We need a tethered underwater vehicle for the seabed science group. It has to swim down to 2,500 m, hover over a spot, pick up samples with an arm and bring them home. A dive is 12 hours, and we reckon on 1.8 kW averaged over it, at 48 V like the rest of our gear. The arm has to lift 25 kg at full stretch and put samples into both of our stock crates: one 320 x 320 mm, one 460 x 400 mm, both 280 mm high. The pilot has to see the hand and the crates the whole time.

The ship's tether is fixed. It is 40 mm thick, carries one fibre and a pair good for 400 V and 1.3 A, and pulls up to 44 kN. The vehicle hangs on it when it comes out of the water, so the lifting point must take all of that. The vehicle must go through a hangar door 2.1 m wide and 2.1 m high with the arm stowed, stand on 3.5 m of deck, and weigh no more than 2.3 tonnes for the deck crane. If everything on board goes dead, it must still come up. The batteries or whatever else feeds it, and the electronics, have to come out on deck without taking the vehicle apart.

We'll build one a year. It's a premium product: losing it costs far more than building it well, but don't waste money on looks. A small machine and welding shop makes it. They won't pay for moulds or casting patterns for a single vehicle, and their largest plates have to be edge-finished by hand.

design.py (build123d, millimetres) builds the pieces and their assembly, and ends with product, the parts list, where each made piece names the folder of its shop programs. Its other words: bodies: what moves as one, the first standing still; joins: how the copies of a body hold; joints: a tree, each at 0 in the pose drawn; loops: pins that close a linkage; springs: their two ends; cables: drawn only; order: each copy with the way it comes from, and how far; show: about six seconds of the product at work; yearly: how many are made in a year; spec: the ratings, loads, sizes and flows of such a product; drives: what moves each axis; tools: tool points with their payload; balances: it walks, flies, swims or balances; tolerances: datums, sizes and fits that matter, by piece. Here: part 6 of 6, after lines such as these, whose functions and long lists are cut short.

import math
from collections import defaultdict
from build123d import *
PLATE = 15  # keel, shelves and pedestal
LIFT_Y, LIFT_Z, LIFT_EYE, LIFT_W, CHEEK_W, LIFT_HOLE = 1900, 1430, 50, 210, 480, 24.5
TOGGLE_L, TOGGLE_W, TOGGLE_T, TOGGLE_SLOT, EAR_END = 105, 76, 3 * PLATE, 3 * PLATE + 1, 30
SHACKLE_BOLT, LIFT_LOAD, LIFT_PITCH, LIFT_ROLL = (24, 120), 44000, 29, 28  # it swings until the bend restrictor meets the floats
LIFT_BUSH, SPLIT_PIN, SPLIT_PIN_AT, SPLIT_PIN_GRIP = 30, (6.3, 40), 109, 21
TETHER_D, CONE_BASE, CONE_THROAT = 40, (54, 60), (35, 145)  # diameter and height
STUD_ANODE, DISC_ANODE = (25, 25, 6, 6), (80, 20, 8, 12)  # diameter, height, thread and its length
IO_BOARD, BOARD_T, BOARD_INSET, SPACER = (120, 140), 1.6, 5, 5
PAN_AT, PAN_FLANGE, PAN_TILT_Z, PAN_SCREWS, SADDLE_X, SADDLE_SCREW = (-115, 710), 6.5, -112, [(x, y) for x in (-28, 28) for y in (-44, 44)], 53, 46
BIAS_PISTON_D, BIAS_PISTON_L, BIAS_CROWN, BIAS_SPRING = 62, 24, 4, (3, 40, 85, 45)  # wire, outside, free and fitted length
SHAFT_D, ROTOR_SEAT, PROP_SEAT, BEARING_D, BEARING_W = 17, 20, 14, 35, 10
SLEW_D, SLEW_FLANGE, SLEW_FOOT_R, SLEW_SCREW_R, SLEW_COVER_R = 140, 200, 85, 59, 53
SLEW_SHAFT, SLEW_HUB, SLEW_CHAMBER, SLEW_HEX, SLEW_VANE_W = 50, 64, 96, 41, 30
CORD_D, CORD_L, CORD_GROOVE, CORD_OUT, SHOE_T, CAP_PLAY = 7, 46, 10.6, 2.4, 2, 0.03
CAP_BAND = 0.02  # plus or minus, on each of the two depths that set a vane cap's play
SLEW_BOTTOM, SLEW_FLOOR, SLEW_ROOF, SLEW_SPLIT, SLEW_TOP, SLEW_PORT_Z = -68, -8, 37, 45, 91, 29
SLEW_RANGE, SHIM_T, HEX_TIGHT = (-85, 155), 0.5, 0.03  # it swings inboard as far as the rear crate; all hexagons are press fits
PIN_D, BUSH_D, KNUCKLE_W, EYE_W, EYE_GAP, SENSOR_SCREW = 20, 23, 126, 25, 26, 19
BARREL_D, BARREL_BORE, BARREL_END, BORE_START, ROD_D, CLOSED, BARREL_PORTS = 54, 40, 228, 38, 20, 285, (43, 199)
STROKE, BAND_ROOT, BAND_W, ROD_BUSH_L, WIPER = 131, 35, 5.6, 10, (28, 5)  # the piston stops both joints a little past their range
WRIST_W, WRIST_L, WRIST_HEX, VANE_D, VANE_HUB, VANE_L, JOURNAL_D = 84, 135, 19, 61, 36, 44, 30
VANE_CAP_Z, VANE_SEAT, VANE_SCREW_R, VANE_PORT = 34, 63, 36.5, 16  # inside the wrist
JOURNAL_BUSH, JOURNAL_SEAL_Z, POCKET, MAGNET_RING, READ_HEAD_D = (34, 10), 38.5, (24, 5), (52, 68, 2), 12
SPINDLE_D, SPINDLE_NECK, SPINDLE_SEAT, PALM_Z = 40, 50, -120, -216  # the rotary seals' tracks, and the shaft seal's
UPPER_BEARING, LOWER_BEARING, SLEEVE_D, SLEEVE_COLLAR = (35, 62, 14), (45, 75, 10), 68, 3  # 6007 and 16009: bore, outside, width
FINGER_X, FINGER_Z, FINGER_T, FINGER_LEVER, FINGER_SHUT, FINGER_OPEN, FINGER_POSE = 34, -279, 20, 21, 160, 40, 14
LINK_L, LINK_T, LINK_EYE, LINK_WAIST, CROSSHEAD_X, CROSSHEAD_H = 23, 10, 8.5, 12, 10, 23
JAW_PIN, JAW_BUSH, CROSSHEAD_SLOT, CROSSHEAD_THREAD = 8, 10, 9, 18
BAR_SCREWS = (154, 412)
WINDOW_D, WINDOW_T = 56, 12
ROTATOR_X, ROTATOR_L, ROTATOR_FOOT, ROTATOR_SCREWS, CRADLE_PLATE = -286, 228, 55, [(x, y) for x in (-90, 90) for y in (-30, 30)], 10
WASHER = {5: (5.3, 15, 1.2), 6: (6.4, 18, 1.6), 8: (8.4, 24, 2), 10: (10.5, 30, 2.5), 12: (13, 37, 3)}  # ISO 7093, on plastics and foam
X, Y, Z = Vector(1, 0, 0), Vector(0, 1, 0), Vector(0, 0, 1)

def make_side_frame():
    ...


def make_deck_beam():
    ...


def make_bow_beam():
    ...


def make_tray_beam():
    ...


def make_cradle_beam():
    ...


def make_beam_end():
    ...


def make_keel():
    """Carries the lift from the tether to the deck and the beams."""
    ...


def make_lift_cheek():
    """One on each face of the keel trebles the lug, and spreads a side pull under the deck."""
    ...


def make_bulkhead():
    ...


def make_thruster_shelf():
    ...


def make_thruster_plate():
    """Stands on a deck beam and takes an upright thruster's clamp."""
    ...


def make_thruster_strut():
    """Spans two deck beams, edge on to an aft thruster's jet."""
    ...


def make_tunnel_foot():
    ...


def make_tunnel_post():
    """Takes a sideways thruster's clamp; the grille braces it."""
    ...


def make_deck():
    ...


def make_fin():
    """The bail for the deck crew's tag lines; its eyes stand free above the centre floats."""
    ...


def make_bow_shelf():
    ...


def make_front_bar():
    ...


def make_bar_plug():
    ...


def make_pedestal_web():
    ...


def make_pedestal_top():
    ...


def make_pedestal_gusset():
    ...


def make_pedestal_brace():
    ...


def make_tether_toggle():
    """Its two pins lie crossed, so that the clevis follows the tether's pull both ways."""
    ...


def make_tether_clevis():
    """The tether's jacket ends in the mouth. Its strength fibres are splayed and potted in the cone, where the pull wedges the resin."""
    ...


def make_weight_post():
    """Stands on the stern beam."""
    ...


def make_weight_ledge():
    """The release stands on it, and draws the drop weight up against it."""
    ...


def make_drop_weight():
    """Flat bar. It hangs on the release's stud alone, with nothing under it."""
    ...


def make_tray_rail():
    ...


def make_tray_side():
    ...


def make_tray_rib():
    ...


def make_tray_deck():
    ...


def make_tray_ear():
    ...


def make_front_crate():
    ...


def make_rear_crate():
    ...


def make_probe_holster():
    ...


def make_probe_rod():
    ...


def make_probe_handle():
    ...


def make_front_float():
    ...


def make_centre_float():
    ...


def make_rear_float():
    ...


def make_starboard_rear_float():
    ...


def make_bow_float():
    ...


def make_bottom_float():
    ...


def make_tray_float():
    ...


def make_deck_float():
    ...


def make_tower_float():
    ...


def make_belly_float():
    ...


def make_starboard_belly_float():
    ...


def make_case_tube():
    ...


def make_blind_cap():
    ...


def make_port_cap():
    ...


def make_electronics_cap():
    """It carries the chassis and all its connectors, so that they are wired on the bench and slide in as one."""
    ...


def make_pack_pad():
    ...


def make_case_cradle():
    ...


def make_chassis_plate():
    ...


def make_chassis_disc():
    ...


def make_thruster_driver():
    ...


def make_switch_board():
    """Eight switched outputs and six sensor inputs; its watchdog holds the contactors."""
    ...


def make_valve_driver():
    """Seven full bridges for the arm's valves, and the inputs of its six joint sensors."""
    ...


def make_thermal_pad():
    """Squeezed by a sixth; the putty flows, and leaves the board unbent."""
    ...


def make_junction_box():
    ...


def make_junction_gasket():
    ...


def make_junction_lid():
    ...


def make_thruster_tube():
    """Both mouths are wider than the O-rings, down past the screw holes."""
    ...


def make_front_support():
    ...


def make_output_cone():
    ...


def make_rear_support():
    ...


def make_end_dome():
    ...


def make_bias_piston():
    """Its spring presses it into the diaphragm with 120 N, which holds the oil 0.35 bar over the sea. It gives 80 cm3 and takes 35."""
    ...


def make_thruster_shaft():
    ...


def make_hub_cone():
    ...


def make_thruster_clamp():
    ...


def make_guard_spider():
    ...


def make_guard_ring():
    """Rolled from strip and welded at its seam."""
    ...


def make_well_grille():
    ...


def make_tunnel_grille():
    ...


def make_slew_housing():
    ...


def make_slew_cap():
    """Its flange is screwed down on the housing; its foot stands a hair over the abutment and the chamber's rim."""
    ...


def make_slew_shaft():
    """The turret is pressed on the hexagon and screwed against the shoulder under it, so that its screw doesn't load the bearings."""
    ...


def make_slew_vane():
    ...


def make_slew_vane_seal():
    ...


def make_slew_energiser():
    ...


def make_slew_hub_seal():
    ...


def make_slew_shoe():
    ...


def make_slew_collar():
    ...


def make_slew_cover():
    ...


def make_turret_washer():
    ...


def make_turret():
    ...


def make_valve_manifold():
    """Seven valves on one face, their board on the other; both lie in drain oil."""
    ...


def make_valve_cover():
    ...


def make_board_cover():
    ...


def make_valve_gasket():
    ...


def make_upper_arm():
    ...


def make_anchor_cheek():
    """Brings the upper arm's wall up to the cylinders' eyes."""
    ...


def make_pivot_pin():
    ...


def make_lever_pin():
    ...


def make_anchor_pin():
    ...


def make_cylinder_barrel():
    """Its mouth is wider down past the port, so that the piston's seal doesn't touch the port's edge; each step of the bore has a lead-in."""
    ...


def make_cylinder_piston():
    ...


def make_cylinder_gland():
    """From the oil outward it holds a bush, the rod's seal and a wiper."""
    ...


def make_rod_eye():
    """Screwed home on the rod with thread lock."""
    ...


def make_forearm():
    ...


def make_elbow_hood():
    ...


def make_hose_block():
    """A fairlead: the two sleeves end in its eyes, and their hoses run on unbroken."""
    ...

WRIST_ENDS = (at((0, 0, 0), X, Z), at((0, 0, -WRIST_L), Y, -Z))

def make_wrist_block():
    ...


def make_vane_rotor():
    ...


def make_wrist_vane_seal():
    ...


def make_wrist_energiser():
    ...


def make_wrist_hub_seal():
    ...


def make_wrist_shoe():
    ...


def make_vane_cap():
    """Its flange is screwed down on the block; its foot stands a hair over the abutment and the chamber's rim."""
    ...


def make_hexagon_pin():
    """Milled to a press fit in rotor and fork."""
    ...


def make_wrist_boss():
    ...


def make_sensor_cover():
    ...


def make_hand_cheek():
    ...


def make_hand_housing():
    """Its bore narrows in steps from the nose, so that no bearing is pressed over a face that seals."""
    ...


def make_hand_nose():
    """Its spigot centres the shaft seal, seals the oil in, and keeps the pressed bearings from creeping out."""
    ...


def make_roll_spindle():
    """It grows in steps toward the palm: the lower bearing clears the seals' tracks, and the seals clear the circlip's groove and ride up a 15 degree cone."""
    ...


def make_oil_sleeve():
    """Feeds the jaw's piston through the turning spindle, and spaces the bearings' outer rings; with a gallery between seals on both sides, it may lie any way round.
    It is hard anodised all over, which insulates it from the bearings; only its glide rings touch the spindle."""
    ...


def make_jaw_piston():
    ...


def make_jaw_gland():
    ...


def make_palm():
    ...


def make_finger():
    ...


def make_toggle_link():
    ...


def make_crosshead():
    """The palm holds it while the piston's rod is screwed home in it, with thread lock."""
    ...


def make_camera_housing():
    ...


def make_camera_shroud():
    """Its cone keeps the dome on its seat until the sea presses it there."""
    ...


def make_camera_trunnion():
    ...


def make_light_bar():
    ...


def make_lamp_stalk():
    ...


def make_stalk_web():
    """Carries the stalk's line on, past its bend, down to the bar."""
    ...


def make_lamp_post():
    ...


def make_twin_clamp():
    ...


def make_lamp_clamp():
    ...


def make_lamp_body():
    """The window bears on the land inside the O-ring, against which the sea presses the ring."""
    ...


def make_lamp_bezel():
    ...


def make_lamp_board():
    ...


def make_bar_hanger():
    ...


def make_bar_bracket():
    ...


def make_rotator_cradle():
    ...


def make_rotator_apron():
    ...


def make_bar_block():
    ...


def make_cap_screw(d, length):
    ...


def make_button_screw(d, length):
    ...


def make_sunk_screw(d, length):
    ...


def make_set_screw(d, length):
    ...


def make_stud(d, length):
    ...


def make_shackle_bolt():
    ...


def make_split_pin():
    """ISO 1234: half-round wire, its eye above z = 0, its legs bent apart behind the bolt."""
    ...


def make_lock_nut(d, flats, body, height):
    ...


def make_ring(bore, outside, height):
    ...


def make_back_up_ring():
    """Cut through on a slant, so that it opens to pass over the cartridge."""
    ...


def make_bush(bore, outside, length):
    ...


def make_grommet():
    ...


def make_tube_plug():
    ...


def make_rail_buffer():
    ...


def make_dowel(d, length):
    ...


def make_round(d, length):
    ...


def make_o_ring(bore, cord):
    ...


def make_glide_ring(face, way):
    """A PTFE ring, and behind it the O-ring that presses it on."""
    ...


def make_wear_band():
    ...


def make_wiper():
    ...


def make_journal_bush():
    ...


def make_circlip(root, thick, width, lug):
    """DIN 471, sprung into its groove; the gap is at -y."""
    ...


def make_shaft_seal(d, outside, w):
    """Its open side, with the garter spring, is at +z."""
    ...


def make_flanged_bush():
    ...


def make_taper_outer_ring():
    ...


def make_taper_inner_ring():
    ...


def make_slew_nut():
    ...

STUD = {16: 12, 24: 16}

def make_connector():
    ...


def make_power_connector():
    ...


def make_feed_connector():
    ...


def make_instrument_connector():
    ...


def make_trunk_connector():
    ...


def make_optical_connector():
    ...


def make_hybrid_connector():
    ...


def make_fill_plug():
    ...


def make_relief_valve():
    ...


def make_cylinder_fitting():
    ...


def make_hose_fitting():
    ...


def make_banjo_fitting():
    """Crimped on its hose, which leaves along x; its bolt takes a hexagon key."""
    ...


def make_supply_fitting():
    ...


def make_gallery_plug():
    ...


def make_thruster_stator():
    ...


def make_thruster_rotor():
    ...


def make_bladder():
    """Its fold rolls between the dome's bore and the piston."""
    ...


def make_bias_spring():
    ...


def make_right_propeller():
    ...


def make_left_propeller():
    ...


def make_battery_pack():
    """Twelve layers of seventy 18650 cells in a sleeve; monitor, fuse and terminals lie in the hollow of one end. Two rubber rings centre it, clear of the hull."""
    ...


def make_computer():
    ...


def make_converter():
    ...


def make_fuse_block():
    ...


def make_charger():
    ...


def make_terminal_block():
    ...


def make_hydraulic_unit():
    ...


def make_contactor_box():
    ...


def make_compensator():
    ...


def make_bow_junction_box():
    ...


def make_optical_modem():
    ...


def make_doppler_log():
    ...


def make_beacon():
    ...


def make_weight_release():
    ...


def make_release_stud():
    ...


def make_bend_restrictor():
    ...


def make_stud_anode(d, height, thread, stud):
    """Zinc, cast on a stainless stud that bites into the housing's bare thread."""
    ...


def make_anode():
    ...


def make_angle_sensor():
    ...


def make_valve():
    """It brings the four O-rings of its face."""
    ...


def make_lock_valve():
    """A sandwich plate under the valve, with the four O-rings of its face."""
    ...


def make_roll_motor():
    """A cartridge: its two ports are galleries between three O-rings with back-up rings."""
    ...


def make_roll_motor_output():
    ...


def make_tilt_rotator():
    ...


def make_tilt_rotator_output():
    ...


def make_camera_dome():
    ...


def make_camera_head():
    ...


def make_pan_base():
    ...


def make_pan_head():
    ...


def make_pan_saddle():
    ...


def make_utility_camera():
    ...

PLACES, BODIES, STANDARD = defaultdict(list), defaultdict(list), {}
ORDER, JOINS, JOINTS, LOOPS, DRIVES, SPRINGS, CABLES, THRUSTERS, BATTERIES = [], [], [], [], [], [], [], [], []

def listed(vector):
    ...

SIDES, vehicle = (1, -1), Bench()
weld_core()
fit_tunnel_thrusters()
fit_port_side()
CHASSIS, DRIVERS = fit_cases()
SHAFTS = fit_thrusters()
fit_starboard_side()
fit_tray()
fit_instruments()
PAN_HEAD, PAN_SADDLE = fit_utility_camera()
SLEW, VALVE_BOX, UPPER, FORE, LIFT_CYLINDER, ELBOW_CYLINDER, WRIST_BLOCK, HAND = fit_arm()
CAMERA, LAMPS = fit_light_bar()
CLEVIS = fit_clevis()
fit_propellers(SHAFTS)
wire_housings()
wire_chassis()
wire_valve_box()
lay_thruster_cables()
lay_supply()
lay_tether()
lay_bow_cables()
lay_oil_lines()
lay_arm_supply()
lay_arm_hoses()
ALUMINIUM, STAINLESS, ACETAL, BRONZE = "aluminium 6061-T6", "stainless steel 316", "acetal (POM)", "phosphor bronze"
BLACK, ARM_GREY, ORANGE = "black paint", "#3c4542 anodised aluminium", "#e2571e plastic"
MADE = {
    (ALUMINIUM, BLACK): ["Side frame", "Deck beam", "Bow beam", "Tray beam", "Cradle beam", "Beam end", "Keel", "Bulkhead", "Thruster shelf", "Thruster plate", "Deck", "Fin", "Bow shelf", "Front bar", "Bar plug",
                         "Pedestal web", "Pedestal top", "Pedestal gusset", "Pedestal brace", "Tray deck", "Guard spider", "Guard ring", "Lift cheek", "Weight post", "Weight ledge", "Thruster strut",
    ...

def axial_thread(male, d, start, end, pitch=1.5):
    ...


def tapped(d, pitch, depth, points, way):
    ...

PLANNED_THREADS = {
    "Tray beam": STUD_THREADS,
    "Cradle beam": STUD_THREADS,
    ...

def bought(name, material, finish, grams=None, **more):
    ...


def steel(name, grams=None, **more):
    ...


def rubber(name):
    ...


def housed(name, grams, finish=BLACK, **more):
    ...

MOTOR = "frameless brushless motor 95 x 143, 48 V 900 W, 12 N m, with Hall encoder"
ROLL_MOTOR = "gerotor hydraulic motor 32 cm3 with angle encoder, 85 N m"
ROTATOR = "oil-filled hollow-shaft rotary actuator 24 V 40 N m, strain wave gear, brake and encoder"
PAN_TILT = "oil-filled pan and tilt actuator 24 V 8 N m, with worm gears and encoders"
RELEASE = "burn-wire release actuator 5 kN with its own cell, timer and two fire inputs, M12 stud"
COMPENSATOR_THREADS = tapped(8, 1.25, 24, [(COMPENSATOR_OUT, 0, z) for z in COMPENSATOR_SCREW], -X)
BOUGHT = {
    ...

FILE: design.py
    "Trunk connector": bought("wet-mate bulkhead connector M24x1.5, 42 mm face, with seal and keyed plug, 12 x 20 A and 24 signals", STAINLESS, "black rubber", 380, threads=axial_thread(True, 24, 0, -STUD[24])),
    "Optical connector": bought("dry-mate optical bulkhead connector M16x1.5 with seal and keyed plug, one single-mode fibre, 60 MPa", STAINLESS, "black rubber", 80, threads=axial_thread(True, 16, 0, -STUD[16])),
    "Hybrid connector": bought("dry-mate bulkhead connector M16x1.5 with seal and keyed plug, one single-mode fibre and 2 x 5 A", STAINLESS, "black rubber", 90, threads=axial_thread(True, 16, 0, -STUD[16])),
    "Relief valve": steel("relief and purge valve M24x1.5 with seal, opens outward at 1 bar", threads=axial_thread(True, 24, 0, -STUD[24])),
    "Fill plug": steel("screw plug M8x1 with seal", threads=axial_thread(True, 8, 0, -8, 1)),
    "Cylinder fitting": steel("straight hose fitting M6 with seal, 21 MPa", threads=axial_thread(True, 6, 0, -5.8, 1)),
    "Hose fitting": steel("straight hose fitting M8x1 with seal, 21 MPa", threads=axial_thread(True, 8, 0, -8, 1)),
    "Supply fitting": steel("straight hose fitting M16x1.5 with seal, 21 MPa", threads=axial_thread(True, 16, 0, -STUD[16])),
    "Gallery plug": steel("hexagon socket taper plug DIN 906 M16x1.5, with sealant", threads=axial_thread(True, 16, 0, -10)),
    "Banjo fitting": steel("banjo hose fitting with M8x1 socket bolt and two seals, 21 MPa", threads=axial_thread(True, 8, 0, -8, 1)),
    "Thruster stator": bought(MOTOR, "electrical steel M400-50A", "copper", 4300),
    "Thruster rotor": bought(MOTOR, "electrical steel M400-50A", "steel", 1600),
    "Bladder": rubber("rolling diaphragm for bore 72 and piston 62, flange 85"),
    "Bias spring": steel("compression spring, wire {} x outside {} x free length {}, 4.5 active coils, 3.1 N/mm".format(*BIAS_SPRING), 42),
    "Right propeller": bought("three-blade propeller 380 x 260, right-handed", "PA6-GF30", "black plastic"),
    "Left propeller": bought("three-blade propeller 380 x 260, left-handed", "PA6-GF30", "black plastic"),
    "Battery pack": bought("lithium-ion battery 50.4 V 180 Ah, 9000 Wh, with protection board, fuse and thermistors", "PVC", "blue plastic", 50000),
    "Computer": housed("vehicle computer 24 V 40 W with fibre modem, inertial unit and reset watchdog", 2200, "aluminium"),
    "Converter": housed("DC-DC converter 42 to 59 V in; steady 24 V 150 W, switched 24 V 450 W and switched 48 V 100 W out, each current-limited", 1400, "aluminium"),
    "Fuse block": bought("fuse block, 8 x 25 A", "PA6", "grey plastic", 250),
    "Charger": housed("pressure-tolerant isolated charger for 14 lithium-ion cells, 470 W, with blocking diode", 350, "aluminium"),
    "Terminal block": bought("terminal block, 14 x 12 poles, with 300 A bus bars and branch fuses", "PA6", "grey plastic", 1100),
    "Hydraulic unit": housed("subsea hydraulic power unit 48 V 1.5 kW, 18 MPa, 4 l/min, with filter, relief valve, pressure sensor, speed-controlled motor driver with enable line and RS-485, and an unloading valve that is open without current", 16000),
    "Contactor box": housed("oil-filled contactor box 48 V 300 A with 250 A main fuse, 25 A fused standby outlet, precharge, remote close and hold inputs, charge inlet, ground-fault monitor, stop switch and compensator", 8000),
    "Pump compensator": bought("spring compensator 1.5 l for hydraulic oil", ACETAL, "white plastic", 3500, threads=COMPENSATOR_THREADS),
    "Box compensator": bought("spring compensator 1.5 l for insulating oil", ACETAL, "black plastic", 3500, threads=COMPENSATOR_THREADS),
    "Bow junction box": housed("oil-filled junction box, 15 ports, with Ethernet hub and compensator", 5000),

    "Optical modem": housed("optical modem 24 V 20 W", 5000),
    "Doppler log": housed("Doppler velocity log 24 V 5 W with depth sensor", 4200),
    "Beacon": housed("self-powered acoustic modem and beacon with a release output", 1900, "white paint", threads=tapped(8, 1.25, 18, [(-15, 0, 0), (15, 0, 0)], Z)),
    "Weight release": housed(RELEASE, 550),
    "Release stud": steel(RELEASE, 45, threads=axial_thread(True, 12, -PLATE, -PLATE - 20, 1.75)),
    "Anode": bought("zinc anode 130 x 44", "zinc", "zinc"),
    "Stud anode": bought("zinc anode 25 x 25 on an M6 stud", "zinc", "zinc", threads=axial_thread(True, 6, 0, -STUD_ANODE[3], 1)),
    "Disc anode": bought("zinc anode 80 x 20 on an M8 stud", "zinc", "zinc", threads=axial_thread(True, 8, 0, -DISC_ANODE[3], 1.25)),
    "Angle sensor": housed("potted magnetic angle encoder 5 V", 35),
    "Vane sensor": housed("potted encoder amplifier 5 V, 24 mm", 6),
    "Read head": housed("potted read head of a magnetic ring encoder 5 V, for gaps up to 1 mm", 3),
    "Valve": steel("proportional valve 24 V 6 W for reversing current, ISO 10372 size 01, with seals; without current P is shut and A and B drain", 190),
    "Lock valve": housed("sandwich valve ISO 10372 size 01 with seals: two pilot-operated checks, two 20 MPa port reliefs and make-up checks", 90, "aluminium"),
    "Roll motor": housed(ROLL_MOTOR, 850, ARM_GREY),
    "Roll motor output": steel(ROLL_MOTOR, 170),
    "Tilt rotator": housed(ROTATOR, 4800, threads=tapped(8, 1.25, 18, [(y, -ROTATOR_FOOT, x) for x, y in ROTATOR_SCREWS], Y)),
    "Tilt rotator output": steel(ROTATOR, 1400, threads=tapped(6, 1, 9, [(0, -13, BAR_SCREWS[1] + ROTATOR_X)], -Y)),
    "Camera dome": bought("glass dome port 216 x 14, lapped rim", "glass", "clear"),
    "Camera head": housed("triple camera head 24 V 15 W", 1500),
    "Lamp window": bought("sapphire window 56 x 12", "glass", "clear", 118),
    "Pan base": housed(PAN_TILT, 400),
    "Pan head": housed(PAN_TILT, 2100),
    "Pan saddle": housed(PAN_TILT, 150),
    "Utility camera": housed("subsea colour camera 24 V 5 W", 900, threads=tapped(5, 0.8, 14, [(-40, 0, s * SADDLE_SCREW) for s in SIDES], X)),
}


def held_depth(seat, *faces):
    """Cap and housing share the room under the cap's foot, so that the flange seats first."""
    return {"general": "ISO 2768-mK", "datums": [listed(Vector(seat))], "features": [{"at": listed(Vector(face)), "place": CAP_BAND} for face in faces]}


def tolerances():
    rim, flange, slew_flange = (VANE_D + VANE_SEAT) / 4, VANE_SCREW_R, (SLEW_D / 2 - 3, 0, SLEW_SPLIT)
    ends = [Plane(end) for end in WRIST_ENDS]
    return {"Wrist block": held_depth(ends[0].from_local_coords((flange, 0, VANE_CAP_Z)), *[end.from_local_coords((0, -rim, VANE_L / 2)) for end in ends]),
            "Vane cap": held_depth((flange, 0, 0), ((VANE_D + VANE_HUB) / 4, 0, VANE_L / 2 - VANE_CAP_Z + CAP_PLAY)),
            "Slew housing": held_depth(slew_flange, (SLEW_CHAMBER / 2 + 1, 0, SLEW_ROOF)),
            "Slew cap": held_depth(slew_flange, ((SLEW_CHAMBER + SLEW_HUB) / 4, 0, SLEW_ROOF + CAP_PLAY))}


def pieces():
    made = {name: {"folder": name.lower().replace(" ", "_"), "material": material, "finish": finish} for (material, finish), names in MADE.items() for name in names}
    for name, threads in PLANNED_THREADS.items():
        made[name]["threads"] = threads
    return made | STANDARD | BOUGHT


def propellers(degrees):
    return {joint["name"]: degrees for joint in JOINTS if joint["name"].endswith("propeller")}


SHOW = [
    {"light": True, "move": propellers(720) | {"bar tilt": 20, "camera tilt": 45, "elbow": 70, "jaw": 8}, "seconds": 1.5},
    {"move": propellers(1440) | {"shoulder": 75, "elbow": 85, "wrist pitch": -15, "wrist roll": 90, "slew": 15, "camera pan": -20}, "seconds": 1.5},
    {"move": propellers(1800) | {"jaw": -4}, "seconds": 0.6},
    {"move": propellers(2520) | {"shoulder": 30, "elbow": 95, "wrist pitch": -60, "wrist yaw": 15, "wrist roll": 0, "slew": 84, "bar tilt": 34, "camera pan": 35}, "seconds": 1.8},
    {"move": propellers(2880) | {"jaw": 8}, "seconds": 0.6},
]


def copies(piece, shape):
    return [place * shape for place in PLACES[piece]]


if __name__ == "__main__":
    assembly = Compound(children=[
        *copies("Keel", make_keel()),  # Keel
        *copies("Cradle beam", make_cradle_beam()),  # Cradle beam
        *copies("Beam end", make_beam_end()),  # Beam end
        *copies("Weight post", make_weight_post()),  # Weight post
        *copies("Weight ledge", make_weight_ledge()),  # Weight ledge
        *copies("Deck beam", make_deck_beam()),  # Deck beam
        *copies("Bulkhead", make_bulkhead()),  # Bulkhead
        *copies("Lift cheek", make_lift_cheek()),  # Lift cheek
        *copies("Deck", make_deck()),  # Deck
        *copies("Fin", make_fin()),  # Fin
        *copies("Thruster shelf", make_thruster_shelf()),  # Thruster shelf
        *copies("Bow shelf", make_bow_shelf()),  # Bow shelf
        *copies("Thruster plate", make_thruster_plate()),  # Thruster plate
        *copies("Thruster strut", make_thruster_strut()),  # Thruster strut
        *copies("Junction box", make_junction_box()),  # Junction box
        *copies("Junction gasket", make_junction_gasket()),  # Junction gasket
        *copies("Junction lid", make_junction_lid()),  # Junction lid
        *copies("Tunnel foot", make_tunnel_foot()),  # Tunnel foot
        *copies("Tunnel post", make_tunnel_post()),  # Tunnel post
        *copies("Tunnel grille", make_tunnel_grille()),  # Tunnel grille
        *copies("Thruster clamp", make_thruster_clamp()),  # Thruster clamp
        *copies("Rear support", make_rear_support()),  # Rear support
        *copies("Thruster tube", make_thruster_tube()),  # Thruster tube
        *copies("Thruster shaft", make_thruster_shaft()),  # Thruster shaft
        *copies("Front support", make_front_support()),  # Front support
        *copies("Output cone", make_output_cone()),  # Output cone
        *copies("End dome", make_end_dome()),  # End dome
        *copies("Bias piston", make_bias_piston()),  # Bias piston
        *copies("Hub cone", make_hub_cone()),  # Hub cone
        *copies("Side frame", make_side_frame()),  # Side frame
        *copies("Bow beam", make_bow_beam()),  # Bow beam
        *copies("Tray beam", make_tray_beam()),  # Tray beam
        *copies("Case cradle", make_case_cradle()),  # Case cradle
        *copies("Case tube", make_case_tube()),  # Case tube
        *copies("Blind cap", make_blind_cap()),  # Blind cap
        *copies("Pack pad", make_pack_pad()),  # Pack pad
        *copies("Port cap", make_port_cap()),  # Port cap
        *copies("Electronics cap", make_electronics_cap()),  # Electronics cap
        *copies("Chassis plate", make_chassis_plate()),  # Chassis plate
        *copies("Chassis disc", make_chassis_disc()),  # Chassis disc
        *copies("Thermal pad", make_thermal_pad()),  # Thermal pad
        *copies("Thruster driver", make_thruster_driver()),  # Thruster driver
        *copies("Switch board", make_switch_board()),  # Switch board
        *copies("Guard spider", make_guard_spider()),  # Guard spider
        *copies("Guard ring", make_guard_ring()),  # Guard ring
        *copies("Pedestal web", make_pedestal_web()),  # Pedestal web
        *copies("Pedestal top", make_pedestal_top()),  # Pedestal top
        *copies("Pedestal gusset", make_pedestal_gusset()),  # Pedestal gusset
        *copies("Pedestal brace", make_pedestal_brace()),  # Pedestal brace
        *copies("Tray side", make_tray_side()),  # Tray side
        *copies("Tray rib", make_tray_rib()),  # Tray rib
        *copies("Tray rail", make_tray_rail()),  # Tray rail
        *copies("Tray deck", make_tray_deck()),  # Tray deck
        *copies("Probe holster", make_probe_holster()),  # Probe holster
        *copies("Probe rod", make_probe_rod()),  # Probe rod
        *copies("Probe handle", make_probe_handle()),  # Probe handle
        *copies("Front bar", make_front_bar()),  # Front bar
        *copies("Bar plug", make_bar_plug()),  # Bar plug
        *copies("Tray ear", make_tray_ear()),  # Tray ear
        *copies("Drop weight", make_drop_weight()),  # Drop weight
        *copies("Slew housing", make_slew_housing()),  # Slew housing
        *copies("Slew hub seal", make_slew_hub_seal()),  # Slew hub seal
        *copies("Slew shoe", make_slew_shoe()),  # Slew shoe
        *copies("Slew shaft", make_slew_shaft()),  # Slew shaft
        *copies("Slew vane", make_slew_vane()),  # Slew vane
        *copies("Slew vane seal", make_slew_vane_seal()),  # Slew vane seal
        *copies("Slew energiser", make_slew_energiser()),  # Slew energiser
        *copies("Slew cap", make_slew_cap()),  # Slew cap
        *copies("Slew collar", make_slew_collar()),  # Slew collar
        *copies("Turret", make_turret()),  # Turret
        *copies("Turret washer", make_turret_washer()),  # Turret washer
        *copies("Slew cover", make_slew_cover()),  # Slew cover
        *copies("Valve manifold", make_valve_manifold()),  # Valve manifold
        *copies("Valve driver", make_valve_driver()),  # Valve driver
        *copies("Valve gasket", make_valve_gasket()),  # Valve gasket
        *copies("Board cover", make_board_cover()),  # Board cover
        *copies("Valve cover", make_valve_cover()),  # Valve cover
        *copies("Upper arm", make_upper_arm()),  # Upper arm
        *copies("Anchor cheek", make_anchor_cheek()),  # Anchor cheek
        *copies("Cylinder barrel", make_cylinder_barrel()),  # Cylinder barrel
        *copies("Cylinder piston", make_cylinder_piston()),  # Cylinder piston
        *copies("Cylinder gland", make_cylinder_gland()),  # Cylinder gland
        *copies("Rod eye", make_rod_eye()),  # Rod eye
        *copies("Anchor pin", make_anchor_pin()),  # Anchor pin
        *copies("Pivot pin", make_pivot_pin()),  # Pivot pin
        *copies("Lever pin", make_lever_pin()),  # Lever pin
        *copies("Forearm", make_forearm()),  # Forearm
        *copies("Elbow hood", make_elbow_hood()),  # Elbow hood
        *copies("Hose block", make_hose_block()),  # Hose block
        *copies("Wrist block", make_wrist_block()),  # Wrist block
        *copies("Wrist hub seal", make_wrist_hub_seal()),  # Wrist hub seal
        *copies("Wrist shoe", make_wrist_shoe()),  # Wrist shoe
        *copies("Vane rotor", make_vane_rotor()),  # Vane rotor
        *copies("Wrist vane seal", make_wrist_vane_seal()),  # Wrist vane seal
        *copies("Wrist energiser", make_wrist_energiser()),  # Wrist energiser
        *copies("Vane cap", make_vane_cap()),  # Vane cap
        *copies("Sensor cover", make_sensor_cover()),  # Sensor cover
        *copies("Hand housing", make_hand_housing()),  # Hand housing
        *copies("Roll spindle", make_roll_spindle()),  # Roll spindle
        *copies("Hand nose", make_hand_nose()),  # Hand nose
        *copies("Oil sleeve", make_oil_sleeve()),  # Oil sleeve
        *copies("Palm", make_palm()),  # Palm
        *copies("Crosshead", make_crosshead()),  # Crosshead
        *copies("Toggle link", make_toggle_link()),  # Toggle link
        *copies("Finger", make_finger()),  # Finger
        *copies("Jaw gland", make_jaw_gland()),  # Jaw gland
        *copies("Jaw piston", make_jaw_piston()),  # Jaw piston
        *copies("Hand cheek", make_hand_cheek()),  # Hand cheek
        *copies("Hexagon pin", make_hexagon_pin()),  # Hexagon pin
        *copies("Wrist boss", make_wrist_boss()),  # Wrist boss
        *copies("Camera housing", make_camera_housing()),  # Camera housing
        *copies("Camera shroud", make_camera_shroud()),  # Camera shroud
        *copies("Camera trunnion", make_camera_trunnion()),  # Camera trunnion
        *copies("Light bar", make_light_bar()),  # Light bar
        *copies("Bar block", make_bar_block()),  # Bar block
        *copies("Twin clamp", make_twin_clamp()),  # Twin clamp
        *copies("Lamp stalk", make_lamp_stalk()),  # Lamp stalk
        *copies("Stalk web", make_stalk_web()),  # Stalk web
        *copies("Lamp post", make_lamp_post()),  # Lamp post
        *copies("Lamp body", make_lamp_body()),  # Lamp body
        *copies("Lamp board", make_lamp_board()),  # Lamp board
        *copies("Lamp bezel", make_lamp_bezel()),  # Lamp bezel
        *copies("Bar hanger", make_bar_hanger()),  # Bar hanger
        *copies("Lamp clamp", make_lamp_clamp()),  # Lamp clamp
        *copies("Rotator cradle", make_rotator_cradle()),  # Rotator cradle
        *copies("Rotator apron", make_rotator_apron()),  # Rotator apron
        *copies("Bar bracket", make_bar_bracket()),  # Bar bracket
        *copies("Tether toggle", make_tether_toggle()),  # Tether toggle
        *copies("Tether clevis", make_tether_clevis()),  # Tether clevis
        *copies("Well grille", make_well_grille()),  # Well grille
        *copies("Terminal block", make_terminal_block()),  # Terminal block
        *copies("Charger", make_charger()),  # Charger
        *copies("Connector", make_connector()),  # Connector
        *copies("Power connector", make_power_connector()),  # Power connector
        *copies("Feed connector", make_feed_connector()),  # Feed connector
        *copies("Instrument connector", make_instrument_connector()),  # Instrument connector
        *copies("Hybrid connector", make_hybrid_connector()),  # Hybrid connector
        *copies("Optical connector", make_optical_connector()),  # Optical connector
        *copies("Trunk connector", make_trunk_connector()),  # Trunk connector
        *copies("Hose fitting", make_hose_fitting()),  # Hose fitting
        *copies("Fill plug", make_fill_plug()),  # Fill plug
        *copies("Tower float", make_tower_float()),  # Tower float
        *copies("Washer M12", make_ring(*WASHER[12])),  # Washer M12
        *copies("Thruster stator", make_thruster_stator()),  # Thruster stator
        *copies("Thruster rotor", make_thruster_rotor()),  # Thruster rotor
        *copies("Bearing 6003 outer ring", make_ring(23.3, BEARING_D, BEARING_W)),  # Bearing 6003 outer ring
        *copies("Bearing 6003 inner ring", make_ring(SHAFT_D, 22.8, BEARING_W)),  # Bearing 6003 inner ring
        *copies("Circlip 17", make_circlip(16.2, 1, 2.3, 3.8)),  # Circlip 17
        *copies("Shaft seal 17", make_shaft_seal(17, 30, 7)),  # Shaft seal 17
        *copies("Sea bush", make_ring(17.1, 21, 12)),  # Sea bush
        *copies("Bladder", make_bladder()),  # Bladder
        *copies("Bias spring", make_bias_spring()),  # Bias spring
        *copies("Stud anode", make_stud_anode(*STUD_ANODE)),  # Stud anode
        *copies("Washer M8", make_ring(*WASHER[8])),  # Washer M8
        *copies("Right propeller", make_right_propeller()),  # Right propeller
        *copies("Left propeller", make_left_propeller()),  # Left propeller
        *copies("Disc anode", make_stud_anode(*DISC_ANODE)),  # Disc anode
        *copies("Battery pack", make_battery_pack()),  # Battery pack
        *copies("Relief valve", make_relief_valve()),  # Relief valve
        *copies("Board spacer", make_ring(3.2, 6, SPACER)),  # Board spacer
        *copies("Fuse block", make_fuse_block()),  # Fuse block
        *copies("Computer", make_computer()),  # Computer
        *copies("Converter", make_converter()),  # Converter
        *copies("Washer M10", make_ring(*WASHER[10])),  # Washer M10
        *copies("Bottom float", make_bottom_float()),  # Bottom float
        *copies("Tray float", make_tray_float()),  # Tray float
        *copies("Belly float", make_belly_float()),  # Belly float
        *copies("Starboard belly float", make_starboard_belly_float()),  # Starboard belly float
        *copies("Rail buffer", make_rail_buffer()),  # Rail buffer
        *copies("Front crate", make_front_crate()),  # Front crate
        *copies("Rear crate", make_rear_crate()),  # Rear crate
        *copies("Washer M5", make_ring(*WASHER[5])),  # Washer M5
        *copies("Hydraulic unit", make_hydraulic_unit()),  # Hydraulic unit
        *copies("Pump compensator", make_compensator()),  # Pump compensator
        *copies("Anode", make_anode()),  # Anode
        *copies("Contactor box", make_contactor_box()),  # Contactor box
        *copies("Box compensator", make_compensator()),  # Box compensator
        *copies("Doppler log", make_doppler_log()),  # Doppler log
        *copies("Grommet", make_grommet()),  # Grommet
        *copies("Bow junction box", make_bow_junction_box()),  # Bow junction box
        *copies("Optical modem", make_optical_modem()),  # Optical modem
        *copies("Beacon", make_beacon()),  # Beacon
        *copies("Weight release", make_weight_release()),  # Weight release
        *copies("Release stud", make_release_stud()),  # Release stud
        *copies("Pan base", make_pan_base()),  # Pan base
        *copies("Pan head", make_pan_head()),  # Pan head
        *copies("Pan saddle", make_pan_saddle()),  # Pan saddle
        *copies("Utility camera", make_utility_camera()),  # Utility camera
        *copies("Sealing cord", make_round(CORD_D, CORD_L)),  # Sealing cord
        *copies("Bearing 30210 outer ring", make_taper_outer_ring()),  # Bearing 30210 outer ring
        *copies("Bearing 30210 inner ring", make_taper_inner_ring()),  # Bearing 30210 inner ring
        *copies("Shaft seal 70", make_shaft_seal(70, 90, 10)),  # Shaft seal 70
        *copies("Slew shim", make_ring(SLEW_SHAFT + 0.1, 62, SHIM_T)),  # Slew shim
        *copies("Slew nut", make_slew_nut()),  # Slew nut
        *copies("Angle sensor", make_angle_sensor()),  # Angle sensor
        *copies("Gallery plug", make_gallery_plug()),  # Gallery plug
        *copies("Lock valve", make_lock_valve()),  # Lock valve
        *copies("Valve", make_valve()),  # Valve
        *copies("Banjo fitting", make_banjo_fitting()),  # Banjo fitting
        *copies("Supply fitting", make_supply_fitting()),  # Supply fitting
        *copies("Pivot bush", make_flanged_bush()),  # Pivot bush
        *copies("Eye bush", make_ring(20.04, BUSH_D, EYE_W)),  # Eye bush
        *copies("Cylinder fitting", make_cylinder_fitting()),  # Cylinder fitting
        *copies("Wear band", make_wear_band()),  # Wear band
        *copies("Rod bush", make_ring(ROD_D + 0.02, BUSH_D, ROD_BUSH_L)),  # Rod bush
        *copies("Wiper", make_wiper()),  # Wiper
        *copies("Circlip 20", make_circlip(19, 1.2, 2.6, 4)),  # Circlip 20
        *copies("Magnet", make_round(6, 3)),  # Magnet
        *copies("Read head", make_round(READ_HEAD_D - 0.1, 10)),  # Read head
        *copies("Journal bush", make_journal_bush()),  # Journal bush
        *copies("Wrist magnet", make_ring(*MAGNET_RING)),  # Wrist magnet
        *copies("Vane sensor", make_round(POCKET[0] - 0.1, POCKET[1])),  # Vane sensor
        *copies("Roll motor", make_roll_motor()),  # Roll motor
        *copies("Roll motor output", make_roll_motor_output()),  # Roll motor output
        *copies("Back-up ring", make_back_up_ring()),  # Back-up ring
        *copies("Shaft seal 50", make_shaft_seal(SPINDLE_NECK, 65, 8)),  # Shaft seal 50
        *copies("Bearing 16009 outer ring", make_ring(56, *LOWER_BEARING[1:])),  # Bearing 16009 outer ring
        *copies("Bearing 16009 inner ring", make_ring(LOWER_BEARING[0], 55.5, LOWER_BEARING[2])),  # Bearing 16009 inner ring
        *copies("Bearing 6007 outer ring", make_ring(44.5, *UPPER_BEARING[1:])),  # Bearing 6007 outer ring
        *copies("Bearing 6007 inner ring", make_ring(UPPER_BEARING[0], 44, UPPER_BEARING[2])),  # Bearing 6007 inner ring
        *copies("Circlip 35", make_circlip(33, 1.5, 3.9, 5.6)),  # Circlip 35
        *copies("Jaw bush", make_bush(JAW_PIN + 0.04, JAW_BUSH + 0.03, LINK_T)),  # Jaw bush
        *copies("Camera head", make_camera_head()),  # Camera head
        *copies("Camera dome", make_camera_dome()),  # Camera dome
        *copies("Washer M6", make_ring(*WASHER[6])),  # Washer M6
        *copies("Tube plug", make_tube_plug()),  # Tube plug
        *copies("Lamp window", make_round(WINDOW_D, WINDOW_T)),  # Lamp window
        *copies("Tilt rotator", make_tilt_rotator()),  # Tilt rotator
        *copies("Tilt rotator output", make_tilt_rotator_output()),  # Tilt rotator output
        *copies("Shackle bolt", make_shackle_bolt()),  # Shackle bolt
        *copies("Split pin", make_split_pin()),  # Split pin
        *copies("Lift bush", make_bush(LIFT_HOLE, LIFT_BUSH + 0.08, TOGGLE_T)),  # Lift bush
        *copies("Bend restrictor", make_bend_restrictor()),  # Bend restrictor
        *copies("Front float", make_front_float()),  # Front float
        *copies("Centre float", make_centre_float()),  # Centre float
        *copies("Bow float", make_bow_float()),  # Bow float
        *copies("Deck float", make_deck_float()),  # Deck float
        *copies("Rear float", make_rear_float()),  # Rear float
        *copies("Starboard rear float", make_starboard_rear_float()),  # Starboard rear float
        *copies("Button screw M4x10", make_button_screw(4, 10)),  # Button screw M4x10
        *copies("Button screw M5x12, thread lock", make_button_screw(5, 12)),  # Button screw M5x12, thread lock
        *copies("Cap screw M3x12", make_cap_screw(3, 12)),  # Cap screw M3x12
        *copies("Cap screw M4x10", make_cap_screw(4, 10)),  # Cap screw M4x10
        *copies("Cap screw M4x12", make_cap_screw(4, 12)),  # Cap screw M4x12
        *copies("Cap screw M4x40", make_cap_screw(4, 40)),  # Cap screw M4x40
        *copies("Cap screw M5x12", make_cap_screw(5, 12)),  # Cap screw M5x12
        *copies("Cap screw M5x16", make_cap_screw(5, 16)),  # Cap screw M5x16
        *copies("Cap screw M5x16, thread lock", make_cap_screw(5, 16)),  # Cap screw M5x16, thread lock
        *copies("Cap screw M5x20", make_cap_screw(5, 20)),  # Cap screw M5x20
        *copies("Cap screw M5x25", make_cap_screw(5, 25)),  # Cap screw M5x25
        *copies("Cap screw M5x25, thread lock", make_cap_screw(5, 25)),  # Cap screw M5x25, thread lock
        *copies("Cap screw M5x30, thread lock", make_cap_screw(5, 30)),  # Cap screw M5x30, thread lock
        *copies("Cap screw M6x12", make_cap_screw(6, 12)),  # Cap screw M6x12
        *copies("Cap screw M6x16", make_cap_screw(6, 16)),  # Cap screw M6x16
        *copies("Cap screw M6x16, thread lock", make_cap_screw(6, 16)),  # Cap screw M6x16, thread lock
        *copies("Cap screw M6x20", make_cap_screw(6, 20)),  # Cap screw M6x20
        *copies("Cap screw M6x25", make_cap_screw(6, 25)),  # Cap screw M6x25
        *copies("Cap screw M6x30", make_cap_screw(6, 30)),  # Cap screw M6x30
        *copies("Cap screw M6x35", make_cap_screw(6, 35)),  # Cap screw M6x35
        *copies("Cap screw M6x40", make_cap_screw(6, 40)),  # Cap screw M6x40
        *copies("Cap screw M6x45", make_cap_screw(6, 45)),  # Cap screw M6x45
        *copies("Cap screw M6x90", make_cap_screw(6, 90)),  # Cap screw M6x90
        *copies("Cap screw M8x20", make_cap_screw(8, 20)),  # Cap screw M8x20
        *copies("Cap screw M8x25", make_cap_screw(8, 25)),  # Cap screw M8x25
        *copies("Cap screw M8x25, thread lock", make_cap_screw(8, 25)),  # Cap screw M8x25, thread lock
        *copies("Cap screw M8x30", make_cap_screw(8, 30)),  # Cap screw M8x30
        *copies("Cap screw M8x35", make_cap_screw(8, 35)),  # Cap screw M8x35
        *copies("Cap screw M8x40", make_cap_screw(8, 40)),  # Cap screw M8x40
        *copies("Cap screw M8x140", make_cap_screw(8, 140)),  # Cap screw M8x140
        *copies("Cap screw M10x20", make_cap_screw(10, 20)),  # Cap screw M10x20
        *copies("Cap screw M10x25", make_cap_screw(10, 25)),  # Cap screw M10x25
        *copies("Cap screw M10x35", make_cap_screw(10, 35)),  # Cap screw M10x35
        *copies("Cap screw M10x110", make_cap_screw(10, 110)),  # Cap screw M10x110
        *copies("Cap screw M12x35", make_cap_screw(12, 35)),  # Cap screw M12x35
        *copies("Cap screw M12x40", make_cap_screw(12, 40)),  # Cap screw M12x40
        *copies("Cap screw M12x180", make_cap_screw(12, 180)),  # Cap screw M12x180
        *copies("Cap screw M12x240", make_cap_screw(12, 240)),  # Cap screw M12x240
        *copies("Cap screw M12x280", make_cap_screw(12, 280)),  # Cap screw M12x280
        *copies("Cap screw M12x300", make_cap_screw(12, 300)),  # Cap screw M12x300
        *copies("Dowel 3x30", make_dowel(3, 30)),  # Dowel 3x30
        *copies("Dowel 4x24", make_dowel(4, 24)),  # Dowel 4x24
        *copies("Dowel 8x20", make_dowel(8, 20)),  # Dowel 8x20
        *copies("Dowel 8x40", make_dowel(8, 40)),  # Dowel 8x40
        *copies("Glide ring for bore 28", make_glide_ring(28, -1)),  # Glide ring for bore 28
        *copies("Glide ring for bore 30", make_glide_ring(30, -1)),  # Glide ring for bore 30
        *copies("Glide ring for bore 40", make_glide_ring(40, -1)),  # Glide ring for bore 40
        *copies("Glide ring for bore 50", make_glide_ring(50, -1)),  # Glide ring for bore 50
        *copies("Glide ring for shaft 14", make_glide_ring(14, 1)),  # Glide ring for shaft 14
        *copies("Glide ring for shaft 20", make_glide_ring(20, 1)),  # Glide ring for shaft 20
        *copies("Glide ring for shaft 40", make_glide_ring(40, 1)),  # Glide ring for shaft 40
        *copies("Lock nut M10", make_lock_nut(10, 16, 8.4, 11.4)),  # Lock nut M10
        *copies("Lock nut M12", make_lock_nut(12, 18, 10.8, 14.4)),  # Lock nut M12
        *copies("Lock nut M24", make_lock_nut(24, 36, 21.5, 28.7)),  # Lock nut M24
        *copies("O-ring 24x2.5", make_o_ring(24, 2.5)),  # O-ring 24x2.5
        *copies("O-ring 33x1.5", make_o_ring(33, 1.5)),  # O-ring 33x1.5
        *copies("O-ring 37x2.5", make_o_ring(37, 2.5)),  # O-ring 37x2.5
        *copies("O-ring 45x3", make_o_ring(45, 3)),  # O-ring 45x3
        *copies("O-ring 51x2", make_o_ring(51, 2)),  # O-ring 51x2
        *copies("O-ring 59x2.5", make_o_ring(59, 2.5)),  # O-ring 59x2.5
        *copies("O-ring 60x2", make_o_ring(60, 2)),  # O-ring 60x2
        *copies("O-ring 64x2.5", make_o_ring(64, 2.5)),  # O-ring 64x2.5
        *copies("O-ring 66x2.5", make_o_ring(66, 2.5)),  # O-ring 66x2.5
        *copies("O-ring 75x2", make_o_ring(75, 2)),  # O-ring 75x2
        *copies("O-ring 87x2", make_o_ring(87, 2)),  # O-ring 87x2
        *copies("O-ring 90x3", make_o_ring(90, 3)),  # O-ring 90x3
        *copies("O-ring 96x2.5", make_o_ring(96, 2.5)),  # O-ring 96x2.5
        *copies("O-ring 196x8", make_o_ring(196, 8)),  # O-ring 196x8
        *copies("O-ring 204x5", make_o_ring(204, 5)),  # O-ring 204x5
        *copies("O-ring 215x3", make_o_ring(215, 3)),  # O-ring 215x3
        *copies("Set screw M6x10, thread lock", make_set_screw(6, 10)),  # Set screw M6x10, thread lock
        *copies("Set screw M6x16, thread lock", make_set_screw(6, 16)),  # Set screw M6x16, thread lock
        *copies("Stud M10x370", make_stud(10, 370)),  # Stud M10x370
        *copies("Stud M10x450", make_stud(10, 450)),  # Stud M10x450
        *copies("Sunk screw M12x35, thread lock", make_sunk_screw(12, 35)),  # Sunk screw M12x35, thread lock
    ])

product = {
    "name": "Tethered underwater science ROV with manipulator",
    "yearly": 1,
    "pieces": pieces(),
    "bodies": dict(BODIES),
    "joins": JOINS,
    "joints": JOINTS,
    "loops": LOOPS,
    "drives": DRIVES,
    "springs": SPRINGS,
    "tools": [{"on": "Finger-1", "at": listed(HAND.point(0, 0, FINGER_Z - 70)), "payload_kg": 25}],
    "balances": True,  # it swims
    "cables": CABLES,
    "order": ORDER,
    "show": SHOW,
    "tolerances": tolerances(),
    "spec": {"grams": 2000000, "volts": 48, "watts": 1800, "run_hours": 12, "depth_m": 2500,
             "loads": [{"in": copy, "bar": 180} for copy in ("Roll spindle-1", "Cylinder barrel-1", "Cylinder barrel-2")]
             + [{"on": "Tether clevis-1", "newtons": LIFT_LOAD, "way": [0, 0, 1], "at": listed(CLEVIS.point(0, 0, CONE_THROAT[1]))}]},
}
